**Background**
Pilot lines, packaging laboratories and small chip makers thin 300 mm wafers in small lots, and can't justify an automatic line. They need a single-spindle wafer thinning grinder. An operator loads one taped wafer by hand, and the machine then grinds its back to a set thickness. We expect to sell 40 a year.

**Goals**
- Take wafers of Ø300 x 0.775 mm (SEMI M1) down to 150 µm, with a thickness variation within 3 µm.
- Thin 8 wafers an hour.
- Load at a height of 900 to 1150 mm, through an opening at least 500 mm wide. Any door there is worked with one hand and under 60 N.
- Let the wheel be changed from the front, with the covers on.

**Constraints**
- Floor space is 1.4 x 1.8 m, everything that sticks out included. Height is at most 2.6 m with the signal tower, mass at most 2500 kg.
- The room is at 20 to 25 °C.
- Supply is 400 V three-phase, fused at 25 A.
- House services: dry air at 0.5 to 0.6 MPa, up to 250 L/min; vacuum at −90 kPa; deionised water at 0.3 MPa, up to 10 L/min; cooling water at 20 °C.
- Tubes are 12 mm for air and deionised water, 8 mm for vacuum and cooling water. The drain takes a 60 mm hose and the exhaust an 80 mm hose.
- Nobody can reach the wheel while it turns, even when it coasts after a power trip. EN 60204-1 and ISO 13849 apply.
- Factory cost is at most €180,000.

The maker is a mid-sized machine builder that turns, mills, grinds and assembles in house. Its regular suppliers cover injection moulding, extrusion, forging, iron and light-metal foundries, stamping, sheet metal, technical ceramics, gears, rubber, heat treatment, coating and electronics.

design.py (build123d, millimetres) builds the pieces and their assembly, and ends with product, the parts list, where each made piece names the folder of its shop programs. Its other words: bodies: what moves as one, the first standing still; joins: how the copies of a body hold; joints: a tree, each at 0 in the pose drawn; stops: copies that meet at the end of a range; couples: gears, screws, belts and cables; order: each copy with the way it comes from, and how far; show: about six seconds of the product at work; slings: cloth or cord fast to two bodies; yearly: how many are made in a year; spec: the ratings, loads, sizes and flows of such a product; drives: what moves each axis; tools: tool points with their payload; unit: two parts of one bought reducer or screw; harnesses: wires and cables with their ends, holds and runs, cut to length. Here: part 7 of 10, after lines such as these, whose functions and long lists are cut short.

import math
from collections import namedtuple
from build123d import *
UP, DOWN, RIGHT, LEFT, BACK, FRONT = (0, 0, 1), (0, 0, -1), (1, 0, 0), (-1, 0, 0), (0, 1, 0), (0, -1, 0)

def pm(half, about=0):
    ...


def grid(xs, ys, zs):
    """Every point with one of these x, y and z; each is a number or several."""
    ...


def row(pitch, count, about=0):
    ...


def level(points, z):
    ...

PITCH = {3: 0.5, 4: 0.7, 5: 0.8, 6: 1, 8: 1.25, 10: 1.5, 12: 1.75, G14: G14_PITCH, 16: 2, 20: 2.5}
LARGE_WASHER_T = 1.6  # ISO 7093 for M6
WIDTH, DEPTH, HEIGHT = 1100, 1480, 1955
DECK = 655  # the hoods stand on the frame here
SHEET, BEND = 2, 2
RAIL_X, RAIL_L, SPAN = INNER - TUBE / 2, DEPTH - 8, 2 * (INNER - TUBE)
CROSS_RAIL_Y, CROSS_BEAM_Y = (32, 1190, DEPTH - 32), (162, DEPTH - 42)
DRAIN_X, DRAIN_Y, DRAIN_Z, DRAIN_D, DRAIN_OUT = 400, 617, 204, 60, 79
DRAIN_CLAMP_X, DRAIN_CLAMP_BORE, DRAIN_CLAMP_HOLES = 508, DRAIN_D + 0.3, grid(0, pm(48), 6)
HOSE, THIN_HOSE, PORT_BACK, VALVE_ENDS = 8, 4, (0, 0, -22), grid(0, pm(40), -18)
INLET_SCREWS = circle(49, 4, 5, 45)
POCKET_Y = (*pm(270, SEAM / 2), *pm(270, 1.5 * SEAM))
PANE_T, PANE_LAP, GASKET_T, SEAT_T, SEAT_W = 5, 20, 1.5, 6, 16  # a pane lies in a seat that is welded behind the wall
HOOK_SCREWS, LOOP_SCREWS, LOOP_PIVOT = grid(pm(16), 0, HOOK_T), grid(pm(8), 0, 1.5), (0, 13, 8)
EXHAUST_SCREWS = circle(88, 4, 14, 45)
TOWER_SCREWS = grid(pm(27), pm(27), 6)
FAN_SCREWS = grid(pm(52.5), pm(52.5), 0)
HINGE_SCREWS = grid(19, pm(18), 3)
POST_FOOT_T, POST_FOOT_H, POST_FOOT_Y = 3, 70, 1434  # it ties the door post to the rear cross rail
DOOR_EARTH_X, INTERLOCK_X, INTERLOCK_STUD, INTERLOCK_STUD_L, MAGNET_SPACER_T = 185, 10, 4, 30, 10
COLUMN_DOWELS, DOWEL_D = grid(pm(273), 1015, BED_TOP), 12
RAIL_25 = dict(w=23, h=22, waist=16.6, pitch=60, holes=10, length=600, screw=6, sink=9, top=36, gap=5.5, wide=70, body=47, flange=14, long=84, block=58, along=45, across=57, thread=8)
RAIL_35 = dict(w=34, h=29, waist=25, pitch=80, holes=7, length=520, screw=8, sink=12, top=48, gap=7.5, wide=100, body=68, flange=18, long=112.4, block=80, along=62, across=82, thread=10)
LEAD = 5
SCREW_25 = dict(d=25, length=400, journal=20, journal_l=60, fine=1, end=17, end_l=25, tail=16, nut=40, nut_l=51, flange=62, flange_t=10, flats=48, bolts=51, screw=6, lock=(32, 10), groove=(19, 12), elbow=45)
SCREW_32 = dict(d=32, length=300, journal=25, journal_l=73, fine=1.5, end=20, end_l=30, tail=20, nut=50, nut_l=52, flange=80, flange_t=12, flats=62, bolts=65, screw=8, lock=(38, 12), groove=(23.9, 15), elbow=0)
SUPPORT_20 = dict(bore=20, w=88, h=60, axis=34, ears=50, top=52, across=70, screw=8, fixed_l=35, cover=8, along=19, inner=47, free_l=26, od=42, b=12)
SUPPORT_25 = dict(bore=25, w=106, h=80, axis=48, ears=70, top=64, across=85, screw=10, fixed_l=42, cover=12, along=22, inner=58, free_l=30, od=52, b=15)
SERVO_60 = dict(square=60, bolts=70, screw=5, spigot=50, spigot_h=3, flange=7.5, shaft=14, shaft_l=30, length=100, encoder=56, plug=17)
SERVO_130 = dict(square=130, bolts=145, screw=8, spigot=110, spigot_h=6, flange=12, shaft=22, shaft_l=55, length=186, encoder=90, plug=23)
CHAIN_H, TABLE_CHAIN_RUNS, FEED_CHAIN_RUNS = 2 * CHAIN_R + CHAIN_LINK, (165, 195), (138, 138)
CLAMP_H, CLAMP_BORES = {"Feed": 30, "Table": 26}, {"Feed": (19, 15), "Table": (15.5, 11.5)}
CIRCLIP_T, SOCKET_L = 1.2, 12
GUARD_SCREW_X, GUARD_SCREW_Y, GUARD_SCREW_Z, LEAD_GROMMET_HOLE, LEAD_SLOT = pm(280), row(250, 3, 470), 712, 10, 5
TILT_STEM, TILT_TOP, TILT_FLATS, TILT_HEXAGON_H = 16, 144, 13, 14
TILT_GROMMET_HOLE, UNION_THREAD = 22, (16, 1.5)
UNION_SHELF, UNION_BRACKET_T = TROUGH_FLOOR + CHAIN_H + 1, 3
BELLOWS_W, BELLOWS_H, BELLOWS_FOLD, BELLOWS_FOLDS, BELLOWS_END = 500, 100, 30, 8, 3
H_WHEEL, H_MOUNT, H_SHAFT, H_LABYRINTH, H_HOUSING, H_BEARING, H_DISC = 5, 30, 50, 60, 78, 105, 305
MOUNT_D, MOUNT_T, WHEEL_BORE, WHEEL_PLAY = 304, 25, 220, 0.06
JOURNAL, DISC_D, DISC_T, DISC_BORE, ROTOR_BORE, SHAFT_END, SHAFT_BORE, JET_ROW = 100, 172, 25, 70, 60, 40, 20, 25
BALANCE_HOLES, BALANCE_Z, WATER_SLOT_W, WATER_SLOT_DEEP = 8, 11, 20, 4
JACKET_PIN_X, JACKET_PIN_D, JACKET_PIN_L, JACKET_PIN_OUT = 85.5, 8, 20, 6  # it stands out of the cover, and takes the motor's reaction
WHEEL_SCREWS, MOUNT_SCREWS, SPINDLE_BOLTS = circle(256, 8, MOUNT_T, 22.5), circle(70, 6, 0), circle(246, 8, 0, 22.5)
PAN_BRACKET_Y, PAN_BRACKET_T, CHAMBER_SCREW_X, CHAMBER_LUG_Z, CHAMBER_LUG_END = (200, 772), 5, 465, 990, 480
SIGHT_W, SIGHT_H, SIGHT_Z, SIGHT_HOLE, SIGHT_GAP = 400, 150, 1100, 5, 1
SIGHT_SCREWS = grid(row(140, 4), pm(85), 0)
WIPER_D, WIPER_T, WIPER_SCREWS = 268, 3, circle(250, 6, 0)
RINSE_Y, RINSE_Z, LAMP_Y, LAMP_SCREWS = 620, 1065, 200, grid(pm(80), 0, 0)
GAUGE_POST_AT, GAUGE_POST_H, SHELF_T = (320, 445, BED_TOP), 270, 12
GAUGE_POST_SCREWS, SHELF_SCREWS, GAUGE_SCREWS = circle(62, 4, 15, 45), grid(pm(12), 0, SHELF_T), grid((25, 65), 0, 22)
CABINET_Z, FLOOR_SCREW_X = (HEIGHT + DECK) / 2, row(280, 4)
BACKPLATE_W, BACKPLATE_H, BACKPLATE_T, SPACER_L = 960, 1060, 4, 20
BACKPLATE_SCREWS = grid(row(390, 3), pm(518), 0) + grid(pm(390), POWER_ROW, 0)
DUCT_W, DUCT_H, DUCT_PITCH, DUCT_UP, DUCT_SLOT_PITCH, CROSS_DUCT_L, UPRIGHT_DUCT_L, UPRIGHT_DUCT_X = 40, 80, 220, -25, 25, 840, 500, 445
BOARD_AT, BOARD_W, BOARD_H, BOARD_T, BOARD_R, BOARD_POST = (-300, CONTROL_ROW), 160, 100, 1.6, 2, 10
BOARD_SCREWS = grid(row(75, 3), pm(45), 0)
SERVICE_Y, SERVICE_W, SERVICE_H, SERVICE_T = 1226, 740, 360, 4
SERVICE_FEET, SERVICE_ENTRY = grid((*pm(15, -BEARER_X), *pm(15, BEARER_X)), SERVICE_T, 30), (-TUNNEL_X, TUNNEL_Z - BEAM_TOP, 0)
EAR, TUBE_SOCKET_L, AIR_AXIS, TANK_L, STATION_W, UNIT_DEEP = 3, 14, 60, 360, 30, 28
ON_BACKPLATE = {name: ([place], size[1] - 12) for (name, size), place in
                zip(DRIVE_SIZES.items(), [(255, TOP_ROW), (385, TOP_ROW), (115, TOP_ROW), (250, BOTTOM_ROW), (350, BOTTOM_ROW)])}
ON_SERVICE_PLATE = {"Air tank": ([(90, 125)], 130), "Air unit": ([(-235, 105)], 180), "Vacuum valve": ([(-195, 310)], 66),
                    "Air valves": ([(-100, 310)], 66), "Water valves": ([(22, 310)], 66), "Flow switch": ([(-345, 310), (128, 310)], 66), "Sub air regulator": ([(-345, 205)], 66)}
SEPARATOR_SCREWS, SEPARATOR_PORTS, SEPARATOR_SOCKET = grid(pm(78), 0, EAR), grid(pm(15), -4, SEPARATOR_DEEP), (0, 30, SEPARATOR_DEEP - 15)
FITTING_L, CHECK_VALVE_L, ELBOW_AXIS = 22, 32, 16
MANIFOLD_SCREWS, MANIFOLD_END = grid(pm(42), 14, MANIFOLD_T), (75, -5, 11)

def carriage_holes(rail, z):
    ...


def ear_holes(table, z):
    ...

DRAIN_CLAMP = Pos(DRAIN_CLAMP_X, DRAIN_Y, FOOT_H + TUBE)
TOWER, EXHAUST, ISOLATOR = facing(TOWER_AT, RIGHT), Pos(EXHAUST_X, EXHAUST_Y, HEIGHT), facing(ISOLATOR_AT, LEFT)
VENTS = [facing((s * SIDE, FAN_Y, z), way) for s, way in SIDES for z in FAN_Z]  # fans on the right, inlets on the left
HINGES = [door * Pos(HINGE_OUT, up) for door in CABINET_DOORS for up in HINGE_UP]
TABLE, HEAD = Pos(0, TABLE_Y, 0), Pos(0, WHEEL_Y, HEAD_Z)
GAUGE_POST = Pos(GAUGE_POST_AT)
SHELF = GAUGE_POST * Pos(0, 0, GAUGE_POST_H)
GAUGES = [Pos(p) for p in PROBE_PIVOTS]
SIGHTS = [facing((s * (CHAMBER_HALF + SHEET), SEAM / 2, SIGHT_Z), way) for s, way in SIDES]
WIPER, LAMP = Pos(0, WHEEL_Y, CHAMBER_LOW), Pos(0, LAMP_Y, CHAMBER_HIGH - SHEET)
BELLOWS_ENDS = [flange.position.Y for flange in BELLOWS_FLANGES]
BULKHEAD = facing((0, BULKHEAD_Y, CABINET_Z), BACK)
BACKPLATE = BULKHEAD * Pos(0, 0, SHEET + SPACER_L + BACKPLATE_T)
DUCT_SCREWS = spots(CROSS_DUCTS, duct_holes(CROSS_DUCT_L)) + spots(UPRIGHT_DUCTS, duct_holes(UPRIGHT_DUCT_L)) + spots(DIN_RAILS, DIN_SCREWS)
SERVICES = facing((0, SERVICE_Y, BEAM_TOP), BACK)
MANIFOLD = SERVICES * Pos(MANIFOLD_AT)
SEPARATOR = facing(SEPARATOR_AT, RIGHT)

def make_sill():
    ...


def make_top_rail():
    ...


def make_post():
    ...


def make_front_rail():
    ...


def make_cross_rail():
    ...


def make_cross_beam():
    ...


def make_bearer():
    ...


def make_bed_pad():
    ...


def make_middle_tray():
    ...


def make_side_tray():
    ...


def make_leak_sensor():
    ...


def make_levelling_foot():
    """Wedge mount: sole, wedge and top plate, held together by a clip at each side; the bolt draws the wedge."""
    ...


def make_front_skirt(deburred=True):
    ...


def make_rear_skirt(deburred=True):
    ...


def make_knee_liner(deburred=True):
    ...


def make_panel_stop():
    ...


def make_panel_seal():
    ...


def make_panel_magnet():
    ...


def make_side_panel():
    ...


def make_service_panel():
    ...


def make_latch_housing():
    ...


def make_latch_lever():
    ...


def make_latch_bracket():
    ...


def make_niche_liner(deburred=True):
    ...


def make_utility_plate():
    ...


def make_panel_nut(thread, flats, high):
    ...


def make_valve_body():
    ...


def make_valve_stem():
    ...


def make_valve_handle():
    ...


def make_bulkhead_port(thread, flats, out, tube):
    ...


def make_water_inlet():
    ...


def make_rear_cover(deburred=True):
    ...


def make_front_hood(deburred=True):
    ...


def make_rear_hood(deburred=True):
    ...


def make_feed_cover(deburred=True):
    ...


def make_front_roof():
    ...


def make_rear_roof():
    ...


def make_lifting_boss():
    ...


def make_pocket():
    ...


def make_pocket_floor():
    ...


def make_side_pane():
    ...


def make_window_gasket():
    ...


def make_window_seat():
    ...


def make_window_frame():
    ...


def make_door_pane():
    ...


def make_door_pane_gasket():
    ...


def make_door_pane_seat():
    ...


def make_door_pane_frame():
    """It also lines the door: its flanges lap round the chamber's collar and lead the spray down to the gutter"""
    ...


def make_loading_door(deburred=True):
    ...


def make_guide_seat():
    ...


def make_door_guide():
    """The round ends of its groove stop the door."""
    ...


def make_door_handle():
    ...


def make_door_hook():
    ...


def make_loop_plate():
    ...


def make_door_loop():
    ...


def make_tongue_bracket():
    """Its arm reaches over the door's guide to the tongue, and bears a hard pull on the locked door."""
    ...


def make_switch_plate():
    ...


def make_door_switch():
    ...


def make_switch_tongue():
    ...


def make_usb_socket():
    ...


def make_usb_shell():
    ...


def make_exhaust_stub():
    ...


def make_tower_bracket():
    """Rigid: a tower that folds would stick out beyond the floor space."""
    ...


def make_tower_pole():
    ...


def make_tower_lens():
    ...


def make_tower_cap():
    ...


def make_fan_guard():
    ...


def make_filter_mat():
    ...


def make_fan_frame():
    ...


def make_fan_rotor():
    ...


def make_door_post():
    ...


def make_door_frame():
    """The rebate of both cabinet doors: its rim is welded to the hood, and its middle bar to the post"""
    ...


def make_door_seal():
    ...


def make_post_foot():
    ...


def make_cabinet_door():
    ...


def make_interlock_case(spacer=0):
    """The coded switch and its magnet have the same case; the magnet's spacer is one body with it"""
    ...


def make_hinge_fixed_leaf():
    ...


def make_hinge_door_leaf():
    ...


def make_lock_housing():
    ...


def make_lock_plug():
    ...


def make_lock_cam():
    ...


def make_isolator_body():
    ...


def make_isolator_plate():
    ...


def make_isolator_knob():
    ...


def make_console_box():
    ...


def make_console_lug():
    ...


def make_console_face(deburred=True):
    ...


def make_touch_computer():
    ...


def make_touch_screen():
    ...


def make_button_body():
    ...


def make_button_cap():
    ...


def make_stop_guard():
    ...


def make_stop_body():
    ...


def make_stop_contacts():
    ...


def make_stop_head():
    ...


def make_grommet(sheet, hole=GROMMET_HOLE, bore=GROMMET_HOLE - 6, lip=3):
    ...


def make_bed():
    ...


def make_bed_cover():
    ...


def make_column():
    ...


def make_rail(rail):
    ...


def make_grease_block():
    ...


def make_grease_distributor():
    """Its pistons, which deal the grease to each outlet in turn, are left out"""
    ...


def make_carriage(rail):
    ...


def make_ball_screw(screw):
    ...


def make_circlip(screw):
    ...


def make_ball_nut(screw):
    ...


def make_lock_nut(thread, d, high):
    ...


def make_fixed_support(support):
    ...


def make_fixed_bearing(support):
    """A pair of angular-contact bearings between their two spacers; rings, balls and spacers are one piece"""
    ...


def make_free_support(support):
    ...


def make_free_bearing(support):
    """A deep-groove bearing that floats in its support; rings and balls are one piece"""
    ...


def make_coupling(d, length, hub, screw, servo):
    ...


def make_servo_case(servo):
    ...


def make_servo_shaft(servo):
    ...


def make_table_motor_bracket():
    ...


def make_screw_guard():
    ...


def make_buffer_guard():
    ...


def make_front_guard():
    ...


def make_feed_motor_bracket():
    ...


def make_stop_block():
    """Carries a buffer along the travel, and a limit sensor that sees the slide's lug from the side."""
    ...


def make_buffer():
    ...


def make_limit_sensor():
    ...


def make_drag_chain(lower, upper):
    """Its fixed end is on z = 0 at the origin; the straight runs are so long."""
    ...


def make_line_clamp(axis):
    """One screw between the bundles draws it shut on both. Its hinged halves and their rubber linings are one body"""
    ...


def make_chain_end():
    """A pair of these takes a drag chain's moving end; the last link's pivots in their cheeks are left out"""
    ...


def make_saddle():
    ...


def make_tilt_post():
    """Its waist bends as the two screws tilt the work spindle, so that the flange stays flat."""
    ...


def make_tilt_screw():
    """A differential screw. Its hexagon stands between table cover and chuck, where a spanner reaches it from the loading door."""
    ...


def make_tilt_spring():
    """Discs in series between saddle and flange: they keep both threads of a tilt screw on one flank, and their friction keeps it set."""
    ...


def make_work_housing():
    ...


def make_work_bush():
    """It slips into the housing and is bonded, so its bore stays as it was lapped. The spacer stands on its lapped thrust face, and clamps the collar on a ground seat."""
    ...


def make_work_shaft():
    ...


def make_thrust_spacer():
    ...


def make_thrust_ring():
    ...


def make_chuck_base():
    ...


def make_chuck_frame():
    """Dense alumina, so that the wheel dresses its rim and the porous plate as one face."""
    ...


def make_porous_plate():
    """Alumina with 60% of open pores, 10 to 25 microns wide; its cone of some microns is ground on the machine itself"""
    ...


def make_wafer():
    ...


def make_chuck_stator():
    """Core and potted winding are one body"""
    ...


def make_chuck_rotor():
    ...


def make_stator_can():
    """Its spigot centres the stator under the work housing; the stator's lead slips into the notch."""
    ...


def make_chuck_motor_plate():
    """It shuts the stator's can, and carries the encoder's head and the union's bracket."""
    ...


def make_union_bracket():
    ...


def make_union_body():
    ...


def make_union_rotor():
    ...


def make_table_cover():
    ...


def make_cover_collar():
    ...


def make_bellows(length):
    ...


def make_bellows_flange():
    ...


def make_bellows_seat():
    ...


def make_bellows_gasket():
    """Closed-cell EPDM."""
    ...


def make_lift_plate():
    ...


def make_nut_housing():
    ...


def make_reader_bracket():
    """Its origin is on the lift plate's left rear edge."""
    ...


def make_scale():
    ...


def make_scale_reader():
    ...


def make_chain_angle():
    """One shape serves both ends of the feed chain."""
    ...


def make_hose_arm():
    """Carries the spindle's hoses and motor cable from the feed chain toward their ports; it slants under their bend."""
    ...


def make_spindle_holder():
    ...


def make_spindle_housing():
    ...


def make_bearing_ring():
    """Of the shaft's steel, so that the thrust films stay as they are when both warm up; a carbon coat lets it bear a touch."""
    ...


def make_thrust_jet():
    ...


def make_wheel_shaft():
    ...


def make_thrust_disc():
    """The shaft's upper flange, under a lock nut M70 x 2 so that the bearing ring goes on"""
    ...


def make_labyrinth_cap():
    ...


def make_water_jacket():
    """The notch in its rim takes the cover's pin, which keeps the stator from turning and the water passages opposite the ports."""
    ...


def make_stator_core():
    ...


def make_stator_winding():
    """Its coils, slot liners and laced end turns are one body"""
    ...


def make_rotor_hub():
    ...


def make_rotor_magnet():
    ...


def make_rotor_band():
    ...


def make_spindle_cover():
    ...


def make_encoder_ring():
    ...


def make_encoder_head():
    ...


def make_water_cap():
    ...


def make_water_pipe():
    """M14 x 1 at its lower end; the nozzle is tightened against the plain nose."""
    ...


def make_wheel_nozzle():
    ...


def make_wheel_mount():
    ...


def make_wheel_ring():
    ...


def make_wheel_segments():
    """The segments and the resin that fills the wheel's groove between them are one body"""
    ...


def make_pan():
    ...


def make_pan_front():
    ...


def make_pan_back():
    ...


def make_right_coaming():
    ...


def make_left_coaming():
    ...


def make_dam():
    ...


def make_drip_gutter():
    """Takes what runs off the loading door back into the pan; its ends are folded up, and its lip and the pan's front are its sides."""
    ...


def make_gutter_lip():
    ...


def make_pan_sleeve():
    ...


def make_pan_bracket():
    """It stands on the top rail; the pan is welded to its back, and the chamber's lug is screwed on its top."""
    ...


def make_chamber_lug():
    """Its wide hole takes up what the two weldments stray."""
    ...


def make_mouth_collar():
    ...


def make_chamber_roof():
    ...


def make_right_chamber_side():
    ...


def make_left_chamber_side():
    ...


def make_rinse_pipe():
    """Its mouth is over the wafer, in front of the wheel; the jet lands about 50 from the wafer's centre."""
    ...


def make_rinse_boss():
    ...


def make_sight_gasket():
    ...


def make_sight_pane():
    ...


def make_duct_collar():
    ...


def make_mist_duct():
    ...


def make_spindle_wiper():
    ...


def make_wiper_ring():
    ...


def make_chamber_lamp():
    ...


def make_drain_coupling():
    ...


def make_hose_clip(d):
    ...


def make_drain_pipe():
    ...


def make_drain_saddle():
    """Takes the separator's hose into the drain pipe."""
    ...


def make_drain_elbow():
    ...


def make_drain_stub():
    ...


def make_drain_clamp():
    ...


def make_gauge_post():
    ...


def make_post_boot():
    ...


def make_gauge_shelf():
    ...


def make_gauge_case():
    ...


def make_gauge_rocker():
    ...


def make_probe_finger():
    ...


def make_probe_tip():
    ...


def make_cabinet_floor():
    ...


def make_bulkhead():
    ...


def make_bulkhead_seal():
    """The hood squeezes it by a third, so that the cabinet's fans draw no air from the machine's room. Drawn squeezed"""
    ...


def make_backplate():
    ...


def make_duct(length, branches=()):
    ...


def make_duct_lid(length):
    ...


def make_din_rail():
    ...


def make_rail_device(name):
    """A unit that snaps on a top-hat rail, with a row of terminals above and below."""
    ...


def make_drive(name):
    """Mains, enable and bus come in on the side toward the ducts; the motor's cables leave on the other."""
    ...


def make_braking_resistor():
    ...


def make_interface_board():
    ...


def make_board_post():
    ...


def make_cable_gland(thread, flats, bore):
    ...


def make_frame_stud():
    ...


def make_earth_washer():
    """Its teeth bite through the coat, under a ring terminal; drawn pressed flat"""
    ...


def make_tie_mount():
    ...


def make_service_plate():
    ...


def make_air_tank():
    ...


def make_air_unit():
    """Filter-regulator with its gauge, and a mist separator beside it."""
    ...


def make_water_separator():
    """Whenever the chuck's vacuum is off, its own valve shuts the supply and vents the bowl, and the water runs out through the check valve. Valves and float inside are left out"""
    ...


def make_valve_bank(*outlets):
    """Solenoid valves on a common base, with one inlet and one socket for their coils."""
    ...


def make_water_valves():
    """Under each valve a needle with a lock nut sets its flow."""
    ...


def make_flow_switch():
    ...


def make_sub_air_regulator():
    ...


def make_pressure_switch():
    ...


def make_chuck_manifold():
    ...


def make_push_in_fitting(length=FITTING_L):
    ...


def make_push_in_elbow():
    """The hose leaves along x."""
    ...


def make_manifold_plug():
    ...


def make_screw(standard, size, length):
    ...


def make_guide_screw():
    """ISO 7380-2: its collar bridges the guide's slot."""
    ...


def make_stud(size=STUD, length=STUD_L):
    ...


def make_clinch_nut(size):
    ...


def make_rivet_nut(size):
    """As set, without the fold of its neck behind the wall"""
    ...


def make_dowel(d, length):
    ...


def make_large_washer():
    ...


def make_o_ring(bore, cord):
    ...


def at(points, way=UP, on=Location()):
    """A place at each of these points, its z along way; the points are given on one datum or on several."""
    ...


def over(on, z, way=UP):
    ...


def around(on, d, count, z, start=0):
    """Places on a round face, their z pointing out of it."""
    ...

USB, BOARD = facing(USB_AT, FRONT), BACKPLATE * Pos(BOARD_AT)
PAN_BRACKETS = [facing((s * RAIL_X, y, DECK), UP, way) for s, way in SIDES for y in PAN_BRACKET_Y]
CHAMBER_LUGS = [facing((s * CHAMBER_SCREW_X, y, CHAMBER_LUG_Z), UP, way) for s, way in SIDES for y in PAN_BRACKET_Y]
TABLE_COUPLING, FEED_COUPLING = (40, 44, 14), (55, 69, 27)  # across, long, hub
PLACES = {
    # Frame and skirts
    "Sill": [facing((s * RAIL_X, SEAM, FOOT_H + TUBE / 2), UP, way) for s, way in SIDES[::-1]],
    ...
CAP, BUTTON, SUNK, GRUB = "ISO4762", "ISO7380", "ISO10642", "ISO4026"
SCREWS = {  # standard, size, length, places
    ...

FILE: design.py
    "Mount screw": (CAP, 10, 30, at(level(MOUNT_SCREWS, H_MOUNT + 7), DOWN, HEAD)),
    "Balance screw": (GRUB, 6, 8, around(HEAD, MOUNT_D - 6, BALANCE_HOLES // 2, H_MOUNT + BALANCE_Z)),
    "Wheel screw": (CAP, 8, 30, at(level(WHEEL_SCREWS, H_MOUNT + MOUNT_T - 9), UP, HEAD)),
    "Pan screw": (CAP, 8, 20, over(PAN_BRACKETS, PAN_BRACKET_T)),
    "Chamber screw": (BUTTON, 6, 12, over(CHAMBER_LUGS, PAN_BRACKET_T + LARGE_WASHER_T)),
    "Sight pane screw": (BUTTON, 4, 10, at(level(SIGHT_SCREWS, SIGHT_GAP + PANE_T), UP, SIGHTS)),
    "Wiper screw": (BUTTON, 4, 10, at(level(WIPER_SCREWS, WIPER_T + SHEET), UP, WIPER)),
    "Lamp screw": (BUTTON, 5, 10, at(level(LAMP_SCREWS, SHEET), UP, LAMP)),
    "Drain clamp screw": (CAP, 6, 20, at(DRAIN_CLAMP_HOLES, UP, DRAIN_CLAMP)),
    "Gauge post screw": (CAP, 6, 25, at(GAUGE_POST_SCREWS, UP, GAUGE_POST)),
    "Shelf screw": (CAP, 6, 16, at(level(SHELF_SCREWS, SHELF_T - 6.5), UP, SHELF)),
    "Gauge screw": (CAP, 4, 50, at(level(GAUGE_SCREWS, 18), UP, GAUGES)),
    "Cabinet floor screw": (BUTTON, 6, 16, at(grid(FLOOR_SCREW_X, CROSS_RAIL_Y[1], DECK + 2 * SHEET) + grid(FLOOR_SCREW_X, CROSS_RAIL_Y[2], DECK + SHEET))),
    "Roof screw": (BUTTON, 4, 6, at(grid(FLOOR_SCREW_X, CROSS_RAIL_Y[1], HEIGHT))),
    "Spacer screw": (BUTTON, 6, 10, at(BACKPLATE_SCREWS, DOWN, BULKHEAD)),
    "Backplate screw": (BUTTON, 6, 10, at(BACKPLATE_SCREWS, UP, BACKPLATE)),
    "Duct screw": (BUTTON, 4, 6, at(DUCT_SCREWS, UP, BACKPLATE)),
    "Drive screw": (BUTTON, 4, 8, at(ear_holes(ON_BACKPLATE, EAR), UP, BACKPLATE)),
    "Board screw": (BUTTON, 3, 6, at(level(BOARD_SCREWS, BOARD_POST + BOARD_T), UP, BOARD)),
    "Service plate screw": (BUTTON, 6, 12, at(SERVICE_FEET, BACK, SERVICES)),
    "Service unit screw": (BUTTON, 4, 8, at(ear_holes(ON_SERVICE_PLATE, EAR), UP, SERVICES)),
    "Manifold screw": (CAP, 4, 40, at(MANIFOLD_SCREWS, UP, MANIFOLD)),
    "Separator screw": (BUTTON, 6, 12, at(SEPARATOR_SCREWS, UP, SEPARATOR)),
}
PLACES |= {name: screw[-1] for name, screw in SCREWS.items()}
SHARED_SCREWS = {  # one stock screw, and the uses that its copies serve in turn
    "Cover screw": ("Rear cover screw", "Feed cover screw", "Utility plate screw", "Roof screw", "Duct screw"),
    "Pane screw": ("Window screw", "Door pane screw"),
    "Clamp screw": ("Latch screw", "Computer screw", "Tongue screw"),
    "Plate screw": ("Guard screw", "Bed cover screw", "Chain screw", "Service plate screw", "Separator screw"),
    "Cabinet screw": ("Spacer screw", "Backplate screw", "Cam screw"),
    "Unit screw": ("Drive screw", "Service unit screw", "Hinge screw", "Panel magnet screw"),
    "Housing screw": ("Labyrinth screw", "Spindle cover screw"),
    "Seal screw": ("Sight pane screw", "Wiper screw"),
    "Frame screw": ("Drain clamp screw", "Post foot screw"),
    "Way screw": ("Saddle screw", "Feed rail screw"),
    "Grease screw": ("Grease block screw", "Distributor screw"),
}
STOCK = {use: (name, sum(len(PLACES[earlier]) for earlier in uses[:k])) for name, uses in SHARED_SCREWS.items() for k, use in enumerate(uses)}
PLACES |= {name: [place for use in uses for place in PLACES[use]] for name, uses in SHARED_SCREWS.items()}
SCREWS |= {name: (*SCREWS[uses[0]][:-1], PLACES[name]) for name, uses in SHARED_SCREWS.items()}


def some(items, k, of):
    """The k-th of so many equal shares."""
    each = len(items) // of
    return items[(k - 1) * each:k * each]


def clinched(screw, grip, k=1, of=1, kind="Clinch"):
    return f"{kind} nut M{SCREWS[screw][1]}", over(some(PLACES[screw], k, of), -grip, DOWN)


def riveted(screw, grip, k=1, of=1):
    return f"Rivet nut M{SCREWS[screw][1]}", over(some(PLACES[screw], k, of), -grip)


SET_NUTS = [  # a copy whose wall is too thin for a thread, the nut that is set in it, and its places
    ("Sill-2", *riveted("Drain clamp screw", DRAIN_CLAMP_HOLES[0][2])),
    *((f"Top rail-{k}", "Rivet nut M8", at(grid(x, POCKET_Y + PAN_BRACKET_Y, DECK))) for k, x in enumerate(pm(RAIL_X), 1)),
    ("Cross rail-1", *riveted("Cabinet floor screw", 2 * SHEET, 1, 2)),
    ("Cross rail-2", *riveted("Cabinet floor screw", SHEET, 2, 2)),
    ("Cross rail-2", *riveted("Post foot screw", SHEET + POST_FOOT_T)),
    ("Rear skirt-1", *clinched("Rear cover screw", 2 * SHEET)),
    ("Niche liner-1", *clinched("Utility plate screw", 2 * SHEET)),
    ("Utility plate-1", *clinched("Inlet screw", INLET_SCREWS[0][2] + SHEET)),
    ("Front hood-1", *clinched("Tower screw", TOWER_SCREWS[0][2] + SHEET)),
    ("Front roof-1", "Clinch nut M4", at(level(EXHAUST_SCREWS, -SHEET), DOWN, EXHAUST)),
    ("Rear hood-1", "Clinch nut M4", at(level(FAN_SCREWS, -SHEET), DOWN, VENTS[2:]) + at(level(HINGE_SCREWS, -SHEET), DOWN, HINGES)),
    ("Rear hood-1", *clinched("Feed cover screw", 2 * SHEET)),
    *((f"Cabinet door-{k}", *clinched("Hinge screw", HINGE_SCREWS[0][2] + SHEET, k, 4)) for k in (1, 2)),
    ("Loading door-1", *clinched("Catch screw", LOOP_SCREWS[0][2] + SHEET)),
    ("Bulkhead-1", *clinched("Roof screw", 2 * SHEET)),
    ("Union bracket-1", *clinched("Chain end screw", SHEET + UNION_BRACKET_T, 1, 2)),
    ("Union bracket-1", *clinched("Line clamp screw", CLAMP_H["Table"] + UNION_BRACKET_T, 5, 5)),
    ("Chamber roof-1", *clinched("Wiper screw", WIPER_T + 2 * SHEET, kind="Stainless clinch")),
    *((f"{side} chamber side-1", *clinched("Sight pane screw", SIGHT_GAP + PANE_T + SHEET, k, 2, "Stainless clinch")) for k, side in enumerate(("Right", "Left"), 1)),
]
PLACES |= {name: [place for _, nut, places in SET_NUTS if nut == name for place in places] for _, name, _ in SET_NUTS}


def placed(name, piece=None):
    piece = make_screw(*SCREWS[name][:-1]) if piece is None else piece
    return [place * piece for place in PLACES[name]]


if __name__ == "__main__":
    assembly = Compound(children=[
        *placed("Sill", make_sill()),  # Sill
        *placed("Top rail", make_top_rail()),  # Top rail
        *placed("Post", make_post()),  # Post
        *placed("Front rail", make_front_rail()),  # Front rail
        *placed("Cross rail", make_cross_rail()),  # Cross rail
        *placed("Cross beam", make_cross_beam()),  # Cross beam
        *placed("Bearer", make_bearer()),  # Bearer
        *placed("Bed pad", make_bed_pad()),  # Bed pad
        *placed("Middle tray", make_middle_tray()),  # Middle tray
        *placed("Side tray", make_side_tray()),  # Side tray
        *placed("Leak sensor", make_leak_sensor()),  # Leak sensor
        *placed("Levelling foot", make_levelling_foot()),  # Levelling foot
        *placed("Front skirt", make_front_skirt()),  # Front skirt
        *placed("Rear skirt", make_rear_skirt()),  # Rear skirt
        *placed("Knee liner", make_knee_liner()),  # Knee liner
        *placed("Panel stop", make_panel_stop()),  # Panel stop
        *placed("Panel seal", make_panel_seal()),  # Panel seal
        *placed("Panel magnet", make_panel_magnet()),  # Panel magnet
        *placed("Service panel", make_service_panel()),  # Service panel
        *placed("Side panel", make_side_panel()),  # Side panel
        *placed("Latch housing", make_latch_housing()),  # Latch housing
        *placed("Latch lever", make_latch_lever()),  # Latch lever
        *placed("Latch bracket", make_latch_bracket()),  # Latch bracket
        *placed("Rear cover", make_rear_cover()),  # Rear cover
        *placed("Niche liner", make_niche_liner()),  # Niche liner
        *placed("Utility plate", make_utility_plate()),  # Utility plate
        *placed("Valve body", make_valve_body()),  # Valve body
        *placed("Valve stem", make_valve_stem()),  # Valve stem
        *placed("Valve handle", make_valve_handle()),  # Valve handle
        *placed("Valve nut", make_panel_nut(20, 24, 3)),  # Valve nut
        *placed("Cooling port", make_bulkhead_port(16, 22, 16, 8)),  # Cooling port
        *placed("Cooling port nut", make_panel_nut(16, 22, 6)),  # Cooling port nut
        *placed("Vacuum port", make_bulkhead_port(14, 17, 12, 8)),  # Vacuum port
        *placed("Vacuum port nut", make_panel_nut(14, 17, 6)),  # Vacuum port nut
        *placed("Air port", make_bulkhead_port(22, 27, 18, 12)),  # Air port
        *placed("Air port nut", make_panel_nut(22, 32, 6)),  # Air port nut
        *placed("Water inlet", make_water_inlet()),  # Water inlet
        *placed("Panel nut", make_panel_nut(22, 27, 3)),  # Panel nut
        *placed("Front hood", make_front_hood()),  # Front hood
        *placed("Rear hood", make_rear_hood()),  # Rear hood
        *placed("Feed cover", make_feed_cover()),  # Feed cover
        *placed("Front roof", make_front_roof()),  # Front roof
        *placed("Rear roof", make_rear_roof()),  # Rear roof

        *placed("Lifting boss", make_lifting_boss()),  # Lifting boss
        *placed("Pocket", make_pocket()),  # Pocket
        *placed("Pocket floor", make_pocket_floor()),  # Pocket floor
        *placed("Window seat", make_window_seat()),  # Window seat
        *placed("Window gasket", make_window_gasket()),  # Window gasket
        *placed("Side pane", make_side_pane()),  # Side pane
        *placed("Window frame", make_window_frame()),  # Window frame
        *placed("Usb socket", make_usb_socket()),  # Usb socket
        *placed("Usb shell", make_usb_shell()),  # Usb shell
        *placed("Exhaust stub", make_exhaust_stub()),  # Exhaust stub
        *placed("Tower bracket", make_tower_bracket()),  # Tower bracket
        *placed("Tower pole", make_tower_pole()),  # Tower pole
        *placed("Green lens", make_tower_lens()),  # Green lens
        *placed("Yellow lens", make_tower_lens()),  # Yellow lens
        *placed("Red lens", make_tower_lens()),  # Red lens
        *placed("Tower cap", make_tower_cap()),  # Tower cap
        *placed("Fan guard", make_fan_guard()),  # Fan guard
        *placed("Filter mat", make_filter_mat()),  # Filter mat
        *placed("Fan frame", make_fan_frame()),  # Fan frame
        *placed("Fan rotor", make_fan_rotor()),  # Fan rotor
        *placed("Loading door", make_loading_door()),  # Loading door
        *placed("Door pane seat", make_door_pane_seat()),  # Door pane seat
        *placed("Door pane gasket", make_door_pane_gasket()),  # Door pane gasket
        *placed("Door pane", make_door_pane()),  # Door pane
        *placed("Door pane frame", make_door_pane_frame()),  # Door pane frame
        *placed("Guide seat", make_guide_seat()),  # Guide seat
        *placed("Door guide", make_door_guide()),  # Door guide
        *placed("Guide screw", make_guide_screw()),  # Guide screw
        *placed("Door handle", make_door_handle()),  # Door handle
        *placed("Door hook", make_door_hook()),  # Door hook
        *placed("Loop plate", make_loop_plate()),  # Loop plate
        *placed("Door loop", make_door_loop()),  # Door loop
        *placed("Tongue bracket", make_tongue_bracket()),  # Tongue bracket
        *placed("Switch plate", make_switch_plate()),  # Switch plate
        *placed("Door switch", make_door_switch()),  # Door switch
        *placed("Switch tongue", make_switch_tongue()),  # Switch tongue
        *placed("Console box", make_console_box()),  # Console box
        *placed("Console stud", make_stud()),  # Console stud
        *placed("Console nut", make_panel_nut(5, 8, 4.7)),  # Console nut
        *placed("Console lug", make_console_lug()),  # Console lug
        *placed("Console face", make_console_face()),  # Console face
        *placed("Touch computer", make_touch_computer()),  # Touch computer
        *placed("Touch screen", make_touch_screen()),  # Touch screen
        *placed("Button body", make_button_body()),  # Button body
        *placed("Red button", make_button_cap()),  # Red button
        *placed("Green button", make_button_cap()),  # Green button
        *placed("Stop guard", make_stop_guard()),  # Stop guard
        *placed("Stop body", make_stop_body()),  # Stop body
        *placed("Stop contacts", make_stop_contacts()),  # Stop contacts
        *placed("Stop head", make_stop_head()),  # Stop head
        *placed("Grommet", make_grommet(SHEET)),  # Grommet
        *placed("Door post", make_door_post()),  # Door post
        *placed("Door frame", make_door_frame()),  # Door frame
        *placed("Door seal", make_door_seal()),  # Door seal
        *placed("Post foot", make_post_foot()),  # Post foot
        *placed("Interlock switch", make_interlock_case()),  # Interlock switch
        *placed("Interlock magnet", make_interlock_case(MAGNET_SPACER_T)),  # Interlock magnet
        *placed("Interlock stud", make_stud(INTERLOCK_STUD, INTERLOCK_STUD_L)),  # Interlock stud
        *placed("Interlock nut", make_panel_nut(INTERLOCK_STUD, 7, 3.2)),  # Interlock nut
        *placed("Cabinet door", make_cabinet_door()),  # Cabinet door
        *placed("Hinge fixed leaf", make_hinge_fixed_leaf()),  # Hinge fixed leaf
        *placed("Hinge door leaf", make_hinge_door_leaf()),  # Hinge door leaf
        *placed("Lock housing", make_lock_housing()),  # Lock housing
        *placed("Lock plug", make_lock_plug()),  # Lock plug
        *placed("Lock cam", make_lock_cam()),  # Lock cam
        *placed("Isolator body", make_isolator_body()),  # Isolator body
        *placed("Isolator plate", make_isolator_plate()),  # Isolator plate
        *placed("Isolator knob", make_isolator_knob()),  # Isolator knob
        *placed("Bed", make_bed()),  # Bed
        *placed("Column", make_column()),  # Column
        *placed("Column dowel", make_dowel(DOWEL_D, 50)),  # Column dowel
        *placed("Stop block", make_stop_block()),  # Stop block
        *placed("Buffer", make_buffer()),  # Buffer
        *placed("Limit sensor", make_limit_sensor()),  # Limit sensor
        *placed("Table rail", make_rail(RAIL_25)),  # Table rail
        *placed("Table carriage", make_carriage(RAIL_25)),  # Table carriage
        *placed("Saddle", make_saddle()),  # Saddle
        *placed("Table ball screw", make_ball_screw(SCREW_25)),  # Table ball screw
        *placed("Table ball nut", make_ball_nut(SCREW_25)),  # Table ball nut
        *placed("Table fixed support", make_fixed_support(SUPPORT_20)),  # Table fixed support
        *placed("Table fixed bearing", make_fixed_bearing(SUPPORT_20)),  # Table fixed bearing
        *placed("Table lock nut", make_lock_nut(SCREW_25["journal"], *SCREW_25["lock"])),  # Table lock nut
        *placed("Table free support", make_free_support(SUPPORT_20)),  # Table free support
        *placed("Table free bearing", make_free_bearing(SUPPORT_20)),  # Table free bearing
        *placed("Table coupling", make_coupling(*TABLE_COUPLING, SCREW_25, SERVO_60)),  # Table coupling
        *placed("Table motor bracket", make_table_motor_bracket()),  # Table motor bracket
        *placed("Table motor case", make_servo_case(SERVO_60)),  # Table motor case
        *placed("Table motor shaft", make_servo_shaft(SERVO_60)),  # Table motor shaft
        *placed("Screw guard", make_screw_guard()),  # Screw guard
        *placed("Buffer guard", make_buffer_guard()),  # Buffer guard
        *placed("Front guard", make_front_guard()),  # Front guard
        *placed("Lead grommet", make_grommet(SHEET, LEAD_GROMMET_HOLE, LEAD_SLOT, 1)),  # Lead grommet
        *placed("Bed cover", make_bed_cover()),  # Bed cover
        *placed("Table circlip", make_circlip(SCREW_25)),  # Table circlip
        *placed("Table chain", make_drag_chain(*TABLE_CHAIN_RUNS)),  # Table chain
        *placed("Table cover", make_table_cover()),  # Table cover
        *placed("Cover collar", make_cover_collar()),  # Cover collar
        *placed("Front bellows", make_bellows(BELLOWS_ENDS[1] - BELLOWS_ENDS[0])),  # Front bellows
        *placed("Rear bellows", make_bellows(BELLOWS_ENDS[3] - BELLOWS_ENDS[2])),  # Rear bellows
        *placed("Bellows flange", make_bellows_flange()),  # Bellows flange
        *placed("Bellows seat", make_bellows_seat()),  # Bellows seat
        *placed("Bellows gasket", make_bellows_gasket()),  # Bellows gasket
        *placed("Tilt post", make_tilt_post()),  # Tilt post
        *placed("Tilt screw", make_tilt_screw()),  # Tilt screw
        *placed("Tilt spring", make_tilt_spring()),  # Tilt spring
        *placed("Tilt grommet", make_grommet(SHEET, TILT_GROMMET_HOLE, TILT_STEM - 0.6, 1)),  # Tilt grommet
        *placed("Work housing", make_work_housing()),  # Work housing
        *placed("Work bush", make_work_bush()),  # Work bush
        *placed("Work shaft", make_work_shaft()),  # Work shaft
        *placed("Thrust spacer", make_thrust_spacer()),  # Thrust spacer
        *placed("Thrust ring", make_thrust_ring()),  # Thrust ring
        *placed("Chuck base", make_chuck_base()),  # Chuck base
        *placed("Chuck seal", make_o_ring(20, 2.5)),  # Chuck seal
        *placed("Chuck frame", make_chuck_frame()),  # Chuck frame
        *placed("Porous plate", make_porous_plate()),  # Porous plate
        *placed("Wafer", make_wafer()),  # Wafer
        *placed("Chuck motor plate", make_chuck_motor_plate()),  # Chuck motor plate
        *placed("Stator can", make_stator_can()),  # Stator can
        *placed("Chuck stator", make_chuck_stator()),  # Chuck stator
        *placed("Chuck rotor", make_chuck_rotor()),  # Chuck rotor
        *placed("Union bracket", make_union_bracket()),  # Union bracket
        *placed("Union body", make_union_body()),  # Union body
        *placed("Union rotor", make_union_rotor()),  # Union rotor
        *placed("Feed rail", make_rail(RAIL_35)),  # Feed rail
        *placed("Feed carriage", make_carriage(RAIL_35)),  # Feed carriage
        *placed("Lift plate", make_lift_plate()),  # Lift plate
        *placed("Nut housing", make_nut_housing()),  # Nut housing
        *placed("Feed ball screw", make_ball_screw(SCREW_32)),  # Feed ball screw
        *placed("Feed ball nut", make_ball_nut(SCREW_32)),  # Feed ball nut
        *placed("Feed fixed support", make_fixed_support(SUPPORT_25)),  # Feed fixed support
        *placed("Feed fixed bearing", make_fixed_bearing(SUPPORT_25)),  # Feed fixed bearing
        *placed("Feed lock nut", make_lock_nut(SCREW_32["journal"], *SCREW_32["lock"])),  # Feed lock nut
        *placed("Feed free support", make_free_support(SUPPORT_25)),  # Feed free support
        *placed("Feed free bearing", make_free_bearing(SUPPORT_25)),  # Feed free bearing
        *placed("Feed coupling", make_coupling(*FEED_COUPLING, SCREW_32, SERVO_130)),  # Feed coupling
        *placed("Feed motor bracket", make_feed_motor_bracket()),  # Feed motor bracket
        *placed("Feed motor case", make_servo_case(SERVO_130)),  # Feed motor case
        *placed("Feed motor shaft", make_servo_shaft(SERVO_130)),  # Feed motor shaft
        *placed("Scale", make_scale()),  # Scale
        *placed("Scale reader", make_scale_reader()),  # Scale reader
        *placed("Reader bracket", make_reader_bracket()),  # Reader bracket
        *placed("Chain angle", make_chain_angle()),  # Chain angle
        *placed("Feed circlip", make_circlip(SCREW_32)),  # Feed circlip
        *placed("Feed chain", make_drag_chain(*FEED_CHAIN_RUNS)),  # Feed chain
        *placed("Chain end", make_chain_end()),  # Chain end
        *placed("Hose arm", make_hose_arm()),  # Hose arm
        *placed("Feed line clamp", make_line_clamp("Feed")),  # Feed line clamp
        *placed("Table line clamp", make_line_clamp("Table")),  # Table line clamp
        *placed("Grease block", make_grease_block()),  # Grease block
        *placed("Grease distributor", make_grease_distributor()),  # Grease distributor
        *placed("Spindle holder", make_spindle_holder()),  # Spindle holder
        *placed("Spindle housing", make_spindle_housing()),  # Spindle housing
        *placed("Bearing ring", make_bearing_ring()),  # Bearing ring
        *placed("Thrust jet", make_thrust_jet()),  # Thrust jet
        *placed("Wheel shaft", make_wheel_shaft()),  # Wheel shaft
        *placed("Thrust disc", make_thrust_disc()),  # Thrust disc
        *placed("Spindle lock nut", make_lock_nut(DISC_BORE, 92, 18)),  # Spindle lock nut
        *placed("Labyrinth cap", make_labyrinth_cap()),  # Labyrinth cap
        *placed("Water jacket", make_water_jacket()),  # Water jacket
        *placed("Jacket seal", make_o_ring(175, 3)),  # Jacket seal
        *placed("Stator core", make_stator_core()),  # Stator core
        *placed("Stator winding", make_stator_winding()),  # Stator winding
        *placed("Rotor hub", make_rotor_hub()),  # Rotor hub
        *placed("Rotor magnet", make_rotor_magnet()),  # Rotor magnet
        *placed("Rotor band", make_rotor_band()),  # Rotor band
        *placed("Spindle cover", make_spindle_cover()),  # Spindle cover
        *placed("Jacket pin", make_dowel(JACKET_PIN_D, JACKET_PIN_L)),  # Jacket pin
        *placed("Motor gland", make_cable_gland(20, 24, 12)),  # Motor gland
        *placed("Encoder ring", make_encoder_ring()),  # Encoder ring
        *placed("Encoder head", make_encoder_head()),  # Encoder head
        *placed("Water cap", make_water_cap()),  # Water cap
        *placed("Water pipe", make_water_pipe()),  # Water pipe
        *placed("Wheel nozzle", make_wheel_nozzle()),  # Wheel nozzle
        *placed("Wheel mount", make_wheel_mount()),  # Wheel mount
        *placed("Wheel ring", make_wheel_ring()),  # Wheel ring
        *placed("Wheel segment", make_wheel_segments()),  # Wheel segment
        *placed("Spindle fitting", make_push_in_fitting()),  # Spindle fitting
        *placed("Pan", make_pan()),  # Pan
        *placed("Pan front", make_pan_front()),  # Pan front
        *placed("Pan back", make_pan_back()),  # Pan back
        *placed("Right coaming", make_right_coaming()),  # Right coaming
        *placed("Left coaming", make_left_coaming()),  # Left coaming
        *placed("Dam", make_dam()),  # Dam
        *placed("Drip gutter", make_drip_gutter()),  # Drip gutter
        *placed("Gutter lip", make_gutter_lip()),  # Gutter lip
        *placed("Pan sleeve", make_pan_sleeve()),  # Pan sleeve
        *placed("Pan bracket", make_pan_bracket()),  # Pan bracket
        *placed("Chamber roof", make_chamber_roof()),  # Chamber roof
        *placed("Right chamber side", make_right_chamber_side()),  # Right chamber side
        *placed("Left chamber side", make_left_chamber_side()),  # Left chamber side
        *placed("Mouth collar", make_mouth_collar()),  # Mouth collar
        *placed("Chamber lug", make_chamber_lug()),  # Chamber lug
        *placed("Chamber washer", make_large_washer()),  # Chamber washer
        *placed("Rinse pipe", make_rinse_pipe()),  # Rinse pipe
        *placed("Rinse boss", make_rinse_boss()),  # Rinse boss
        *placed("Sight gasket", make_sight_gasket()),  # Sight gasket
        *placed("Sight pane", make_sight_pane()),  # Sight pane
        *placed("Duct collar", make_duct_collar()),  # Duct collar
        *placed("Mist duct", make_mist_duct()),  # Mist duct
        *placed("Spindle wiper", make_spindle_wiper()),  # Spindle wiper
        *placed("Wiper ring", make_wiper_ring()),  # Wiper ring
        *placed("Chamber lamp", make_chamber_lamp()),  # Chamber lamp
        *placed("Drain coupling", make_drain_coupling()),  # Drain coupling
        *placed("Hose clip", make_hose_clip(DRAIN_D + 10)),  # Hose clip
        *placed("Drain pipe", make_drain_pipe()),  # Drain pipe
        *placed("Drain elbow", make_drain_elbow()),  # Drain elbow
        *placed("Drain saddle", make_drain_saddle()),  # Drain saddle
        *placed("Drain stub", make_drain_stub()),  # Drain stub
        *placed("Drain clamp", make_drain_clamp()),  # Drain clamp
        *placed("Gauge post", make_gauge_post()),  # Gauge post
        *placed("Post boot", make_post_boot()),  # Post boot
        *placed("Boot clip", make_hose_clip(50)),  # Boot clip
        *placed("Gauge shelf", make_gauge_shelf()),  # Gauge shelf
        *placed("Gauge case", make_gauge_case()),  # Gauge case
        *placed("Gauge rocker", make_gauge_rocker()),  # Gauge rocker
        *placed("Probe finger", make_probe_finger()),  # Probe finger
        *placed("Probe tip", make_probe_tip()),  # Probe tip
        *placed("Probe nut", make_panel_nut(3, 5.5, 2.4)),  # Probe nut
        *placed("Cabinet floor", make_cabinet_floor()),  # Cabinet floor
        *placed("Bulkhead", make_bulkhead()),  # Bulkhead
        *placed("Bulkhead seal", make_bulkhead_seal()),  # Bulkhead seal
        *placed("Backplate spacer", make_panel_nut(6, 10, SPACER_L)),  # Backplate spacer
        *placed("Backplate", make_backplate()),  # Backplate
        *placed("Cross duct", make_duct(CROSS_DUCT_L)),  # Cross duct
        *placed("Cross duct lid", make_duct_lid(CROSS_DUCT_L)),  # Cross duct lid
        *placed("Upright duct", make_duct(UPRIGHT_DUCT_L, row(DUCT_PITCH, 3))),  # Upright duct
        *placed("Upright duct lid", make_duct_lid(UPRIGHT_DUCT_L)),  # Upright duct lid
        *placed("Din rail", make_din_rail()),  # Din rail
        *placed("Inverter", make_drive("Inverter")),  # Inverter
        *placed("Braking resistor", make_braking_resistor()),  # Braking resistor
        *placed("Feed drive", make_drive("Feed drive")),  # Feed drive
        *placed("Chuck drive", make_drive("Chuck drive")),  # Chuck drive
        *placed("Table drive", make_drive("Table drive")),  # Table drive
        *placed("Controller", make_rail_device("Controller")),  # Controller
        *placed("Main breaker", make_rail_device("Main breaker")),  # Main breaker
        *placed("Branch breaker", make_rail_device("Branch breaker")),  # Branch breaker
        *placed("Digital module", make_rail_device("Digital module")),  # Digital module
        *placed("Analogue module", make_rail_device("Analogue module")),  # Analogue module
        *placed("Gauge amplifier", make_rail_device("Gauge amplifier")),  # Gauge amplifier
        *placed("Safety relay", make_rail_device("Safety relay")),  # Safety relay
        *placed("Standstill monitor", make_rail_device("Standstill monitor")),  # Standstill monitor
        *placed("Power supply", make_rail_device("Power supply")),  # Power supply
        *placed("Contactor", make_rail_device("Contactor")),  # Contactor
        *placed("Control breaker", make_rail_device("Control breaker")),  # Control breaker
        *placed("Terminal row", make_rail_device("Terminal row")),  # Terminal row
        *placed("Earth terminal row", make_rail_device("Earth terminal row")),  # Earth terminal row
        *placed("Board post", make_board_post()),  # Board post
        *placed("Interface board", make_interface_board()),  # Interface board
        *placed("Large gland", make_cable_gland(25, 30, 15.5)),  # Large gland
        *placed("Medium gland", make_cable_gland(25, 30, 12)),  # Medium gland
        *placed("Small gland", make_cable_gland(25, 30, 9)),  # Small gland
        *placed("Lamp gland", make_cable_gland(12, 15, 4.4)),  # Lamp gland
        *placed("Lamp gland nut", make_panel_nut(12, 17, 5)),  # Lamp gland nut
        *placed("Earth stud", make_stud()),  # Earth stud
        *placed("Frame stud", make_frame_stud()),  # Frame stud
        *placed("Earth washer", make_earth_washer()),  # Earth washer
        *placed("Earth nut", make_panel_nut(5, 8, 4.7)),  # Earth nut
        *placed("Tie mount", make_tie_mount()),  # Tie mount
        *placed("Gland nut", make_panel_nut(25, 32, 6)),  # Gland nut
        *placed("Service plate", make_service_plate()),  # Service plate
        *placed("Air tank", make_air_tank()),  # Air tank
        *placed("Air unit", make_air_unit()),  # Air unit
        *placed("Water separator", make_water_separator()),  # Water separator
        *placed("Vacuum valve", make_valve_bank(HOSE)),  # Vacuum valve
        *placed("Air valves", make_valve_bank(THIN_HOSE, THIN_HOSE, HOSE)),  # Air valves
        *placed("Water valves", make_water_valves()),  # Water valves
        *placed("Service grommet", make_grommet(SERVICE_T)),  # Service grommet
        *placed("Pressure switch", make_pressure_switch()),  # Pressure switch
        *placed("Flow switch", make_flow_switch()),  # Flow switch
        *placed("Sub air regulator", make_sub_air_regulator()),  # Sub air regulator
        *placed("Chuck manifold", make_chuck_manifold()),  # Chuck manifold
        *placed("Manifold fitting", make_push_in_fitting()),  # Manifold fitting
        *placed("Release check valve", make_push_in_fitting(CHECK_VALVE_L)),  # Release check valve
        *placed("Manifold plug", make_manifold_plug()),  # Manifold plug
        *placed("Work elbow", make_push_in_elbow()),  # Work elbow
        *placed("Rinse elbow", make_push_in_elbow()),  # Rinse elbow
        *placed("Clinch nut M3", make_clinch_nut(3)),  # Clinch nut M3
        *placed("Clinch nut M4", make_clinch_nut(4)),  # Clinch nut M4
        *placed("Clinch nut M5", make_clinch_nut(5)),  # Clinch nut M5
        *placed("Stainless clinch nut M4", make_clinch_nut(4)),  # Stainless clinch nut M4
        *placed("Rivet nut M6", make_rivet_nut(6)),  # Rivet nut M6
        *placed("Rivet nut M8", make_rivet_nut(8)),  # Rivet nut M8
        *placed("Clamp screw"),  # Clamp screw
        *placed("Foot screw"),  # Foot screw
        *placed("Cover screw"),  # Cover screw
        *placed("Inlet screw"),  # Inlet screw
        *placed("Hood screw"),  # Hood screw
        *placed("Exhaust screw"),  # Exhaust screw
        *placed("Tower screw"),  # Tower screw
        *placed("Fan screw"),  # Fan screw
        *placed("Pane screw"),  # Pane screw
        *placed("Handle screw"),  # Handle screw
        *placed("Catch screw"),  # Catch screw
        *placed("Hook screw"),  # Hook screw
        *placed("Switch plate screw"),  # Switch plate screw
        *placed("Switch screw"),  # Switch screw
        *placed("Console screw"),  # Console screw
        *placed("Lifting plug"),  # Lifting plug
        *placed("Isolator screw"),  # Isolator screw
        *placed("Bed bolt"),  # Bed bolt
        *placed("Column bolt"),  # Column bolt
        *placed("Stop block screw"),  # Stop block screw
        *placed("Table rail screw"),  # Table rail screw
        *placed("Way screw"),  # Way screw
        *placed("Table nut screw"),  # Table nut screw
        *placed("Table support screw"),  # Table support screw
        *placed("Table bracket screw"),  # Table bracket screw
        *placed("Table motor screw"),  # Table motor screw
        *placed("Plate screw"),  # Plate screw
        *placed("Chain end screw"),  # Chain end screw
        *placed("Line clamp screw"),  # Line clamp screw
        *placed("Grease screw"),  # Grease screw
        *placed("Earth screw"),  # Earth screw
        *placed("Table cover screw"),  # Table cover screw
        *placed("Bellows screw"),  # Bellows screw
        *placed("Tilt bolt"),  # Tilt bolt
        *placed("Thrust ring screw"),  # Thrust ring screw
        *placed("Gallery plug"),  # Gallery plug
        *placed("Housing plug"),  # Housing plug
        *placed("Chuck base screw"),  # Chuck base screw
        *placed("Chuck screw"),  # Chuck screw
        *placed("Motor plate screw"),  # Motor plate screw
        *placed("Rotor screw"),  # Rotor screw
        *placed("Union bracket screw"),  # Union bracket screw
        *placed("Union screw"),  # Union screw
        *placed("Lift plate screw"),  # Lift plate screw
        *placed("Nut housing screw"),  # Nut housing screw
        *placed("Feed nut screw"),  # Feed nut screw
        *placed("Feed support screw"),  # Feed support screw
        *placed("Feed bracket screw"),  # Feed bracket screw
        *placed("Feed motor screw"),  # Feed motor screw
        *placed("Scale screw"),  # Scale screw
        *placed("Reader screw"),  # Reader screw
        *placed("Reader bracket screw"),  # Reader bracket screw
        *placed("Chain angle screw"),  # Chain angle screw
        *placed("Hose arm screw"),  # Hose arm screw
        *placed("Holder bolt"),  # Holder bolt
        *placed("Spindle bolt"),  # Spindle bolt
        *placed("Housing screw"),  # Housing screw
        *placed("Encoder screw"),  # Encoder screw
        *placed("Water cap screw"),  # Water cap screw
        *placed("Mount screw"),  # Mount screw
        *placed("Balance screw"),  # Balance screw
        *placed("Wheel screw"),  # Wheel screw
        *placed("Pan screw"),  # Pan screw
        *placed("Chamber screw"),  # Chamber screw
        *placed("Seal screw"),  # Seal screw
        *placed("Lamp screw"),  # Lamp screw
        *placed("Frame screw"),  # Frame screw
        *placed("Gauge post screw"),  # Gauge post screw
        *placed("Shelf screw"),  # Shelf screw
        *placed("Gauge screw"),  # Gauge screw
        *placed("Cabinet floor screw"),  # Cabinet floor screw
        *placed("Cabinet screw"),  # Cabinet screw
        *placed("Unit screw"),  # Unit screw
        *placed("Board screw"),  # Board screw
        *placed("Manifold screw"),  # Manifold screw
    ])


# ================================================================ What the pieces are made of, and what is bought
S235, DC01, DX51D, C45, IRON = "mild steel S235", "steel DC01", "galvanised steel DX51D", "steel C45", "cast iron GJL-300"
SS304, SS316, SS420, BRONZE = "stainless steel 304", "stainless steel 316", "stainless steel 420", "bronze CuSn12"
AL6061, AL5052, EPDM = "aluminium 6061-T6", "aluminium 5052-H32", "rubber EPDM"
WHITE, DARK, GREY, MACHINE_GREY = "#eceaec paint", "#6e6e6e paint", "#b4b2b4 paint", "#8d949a paint"
STAINLESS, GROUND, BLACKENED, ZINC, NICKEL = "stainless steel", "ground steel", "blackened steel", "zinc steel", "nickel"
BLACK, SLATE, MID_GREY, LIGHT_GREY, LILAC, RUBBER = "black plastic", "#48484a plastic", "#969696 plastic", "#c8c8c8 plastic", "#cfd0e2 plastic", "black rubber"


def made(material, finish, *names, **more):
    return {name: {"folder": name.lower().replace(" ", "_"), "material": material, "finish": finish, **more} for name in names}


def bought(what, material, finish, grams, threads=(), **more):
    return {"bought": what, "material": material, "finish": finish, "grams": grams, **({"threads": threads} if threads else {}), **more}


def threads(points, way, d, length, pitch=None, male=False):
    return [{"male": male, "d": d, "pitch": pitch or PITCH[d], "from": list(p), "to": [v + length * w for v, w in zip(p, way)]} for p in points]


def male(d, pitch, z0, z1):
    return threads([(0, 0, z0)], UP, d, z1 - z0, pitch, male=True)


def female(d, pitch, z0, z1):
    return threads([(0, 0, z0)], UP, d, z1 - z0, pitch)


def unit(what, **parts):
    """The pieces of one bought unit: material, finish, grams and threads of each."""
    return {name.replace("_", " "): bought(what, *part) for name, part in parts.items()}


def slide_units(axis, rail, screw, support, motor, grams):
    guide = f"profile rail size {round(rail['w'] / 5) * 5}, {rail['length']} long, with two flange carriages"
    ball_screw = f"ground ball screw {screw['d']} x {LEAD}, thread {screw['length']} long, with preloaded flange nut"
    fixed, free = f"fixed screw support BK{support['bore']}", f"free screw support BF{support['bore']}"
    lock, high = (screw["journal"], screw["fine"]), screw["lock"][1]
    parts = {"rail": (guide, "bearing steel", GROUND, ()),
             "carriage": (guide, "bearing steel", GROUND, threads(carriage_holes(rail, rail["top"]), DOWN, rail["thread"], rail["flange"])),
             "ball screw": (ball_screw, "bearing steel", GROUND, male(*lock, -screw["journal_l"], 2 - support["inner"])),
             "ball nut": (ball_screw, "bearing steel", GROUND, ()),
             "fixed support": (fixed, C45, BLACKENED, ()), "fixed bearing": (fixed, "bearing steel", GROUND, ()),
             "free support": (free, C45, BLACKENED, ()), "free bearing": (free, "bearing steel", GROUND, ()),
             "lock nut": ("precision lock nut M%d x %g with locking screws" % lock, C45, BLACKENED, female(*lock, 0, high)),
             "circlip": (f"shaft circlip DIN 471 {support['bore']} x {CIRCLIP_T}", "spring steel", BLACKENED, ()),
             "coupling": (f"bellows coupling with clamp hubs for a {screw['end']} mm screw end", AL6061, "aluminium", ()),
             "motor case": (motor, "aluminium", "black paint", ()), "motor shaft": (motor, C45, GROUND, ())}
    return {f"{axis} {name}": bought(what, material, finish, g, cut) for (name, (what, material, finish, cut)), g in zip(parts.items(), grams)}


WAY_COVER = f"bellows way cover {BELLOWS_W} x {BELLOWS_H}, {BELLOWS_FOLDS} folds, 38 to 400 long"
WET_SCREWS = ("Table cover", "Bellows", "Chuck base", "Chuck", "Housing", "Mount", "Balance", "Wheel", "Chamber", "Seal", "Lamp", "Shelf", "Gauge", "Pane", "Handle")
SCREW_LOOKS = {**{f"{name} screw": {"material": SS304, "finish": STAINLESS} for name in WET_SCREWS},
               **{f"{name} screw": {"finish": BLACKENED} for name in ("Catch", "Hook", "Switch plate", "Console", "Tower")}}
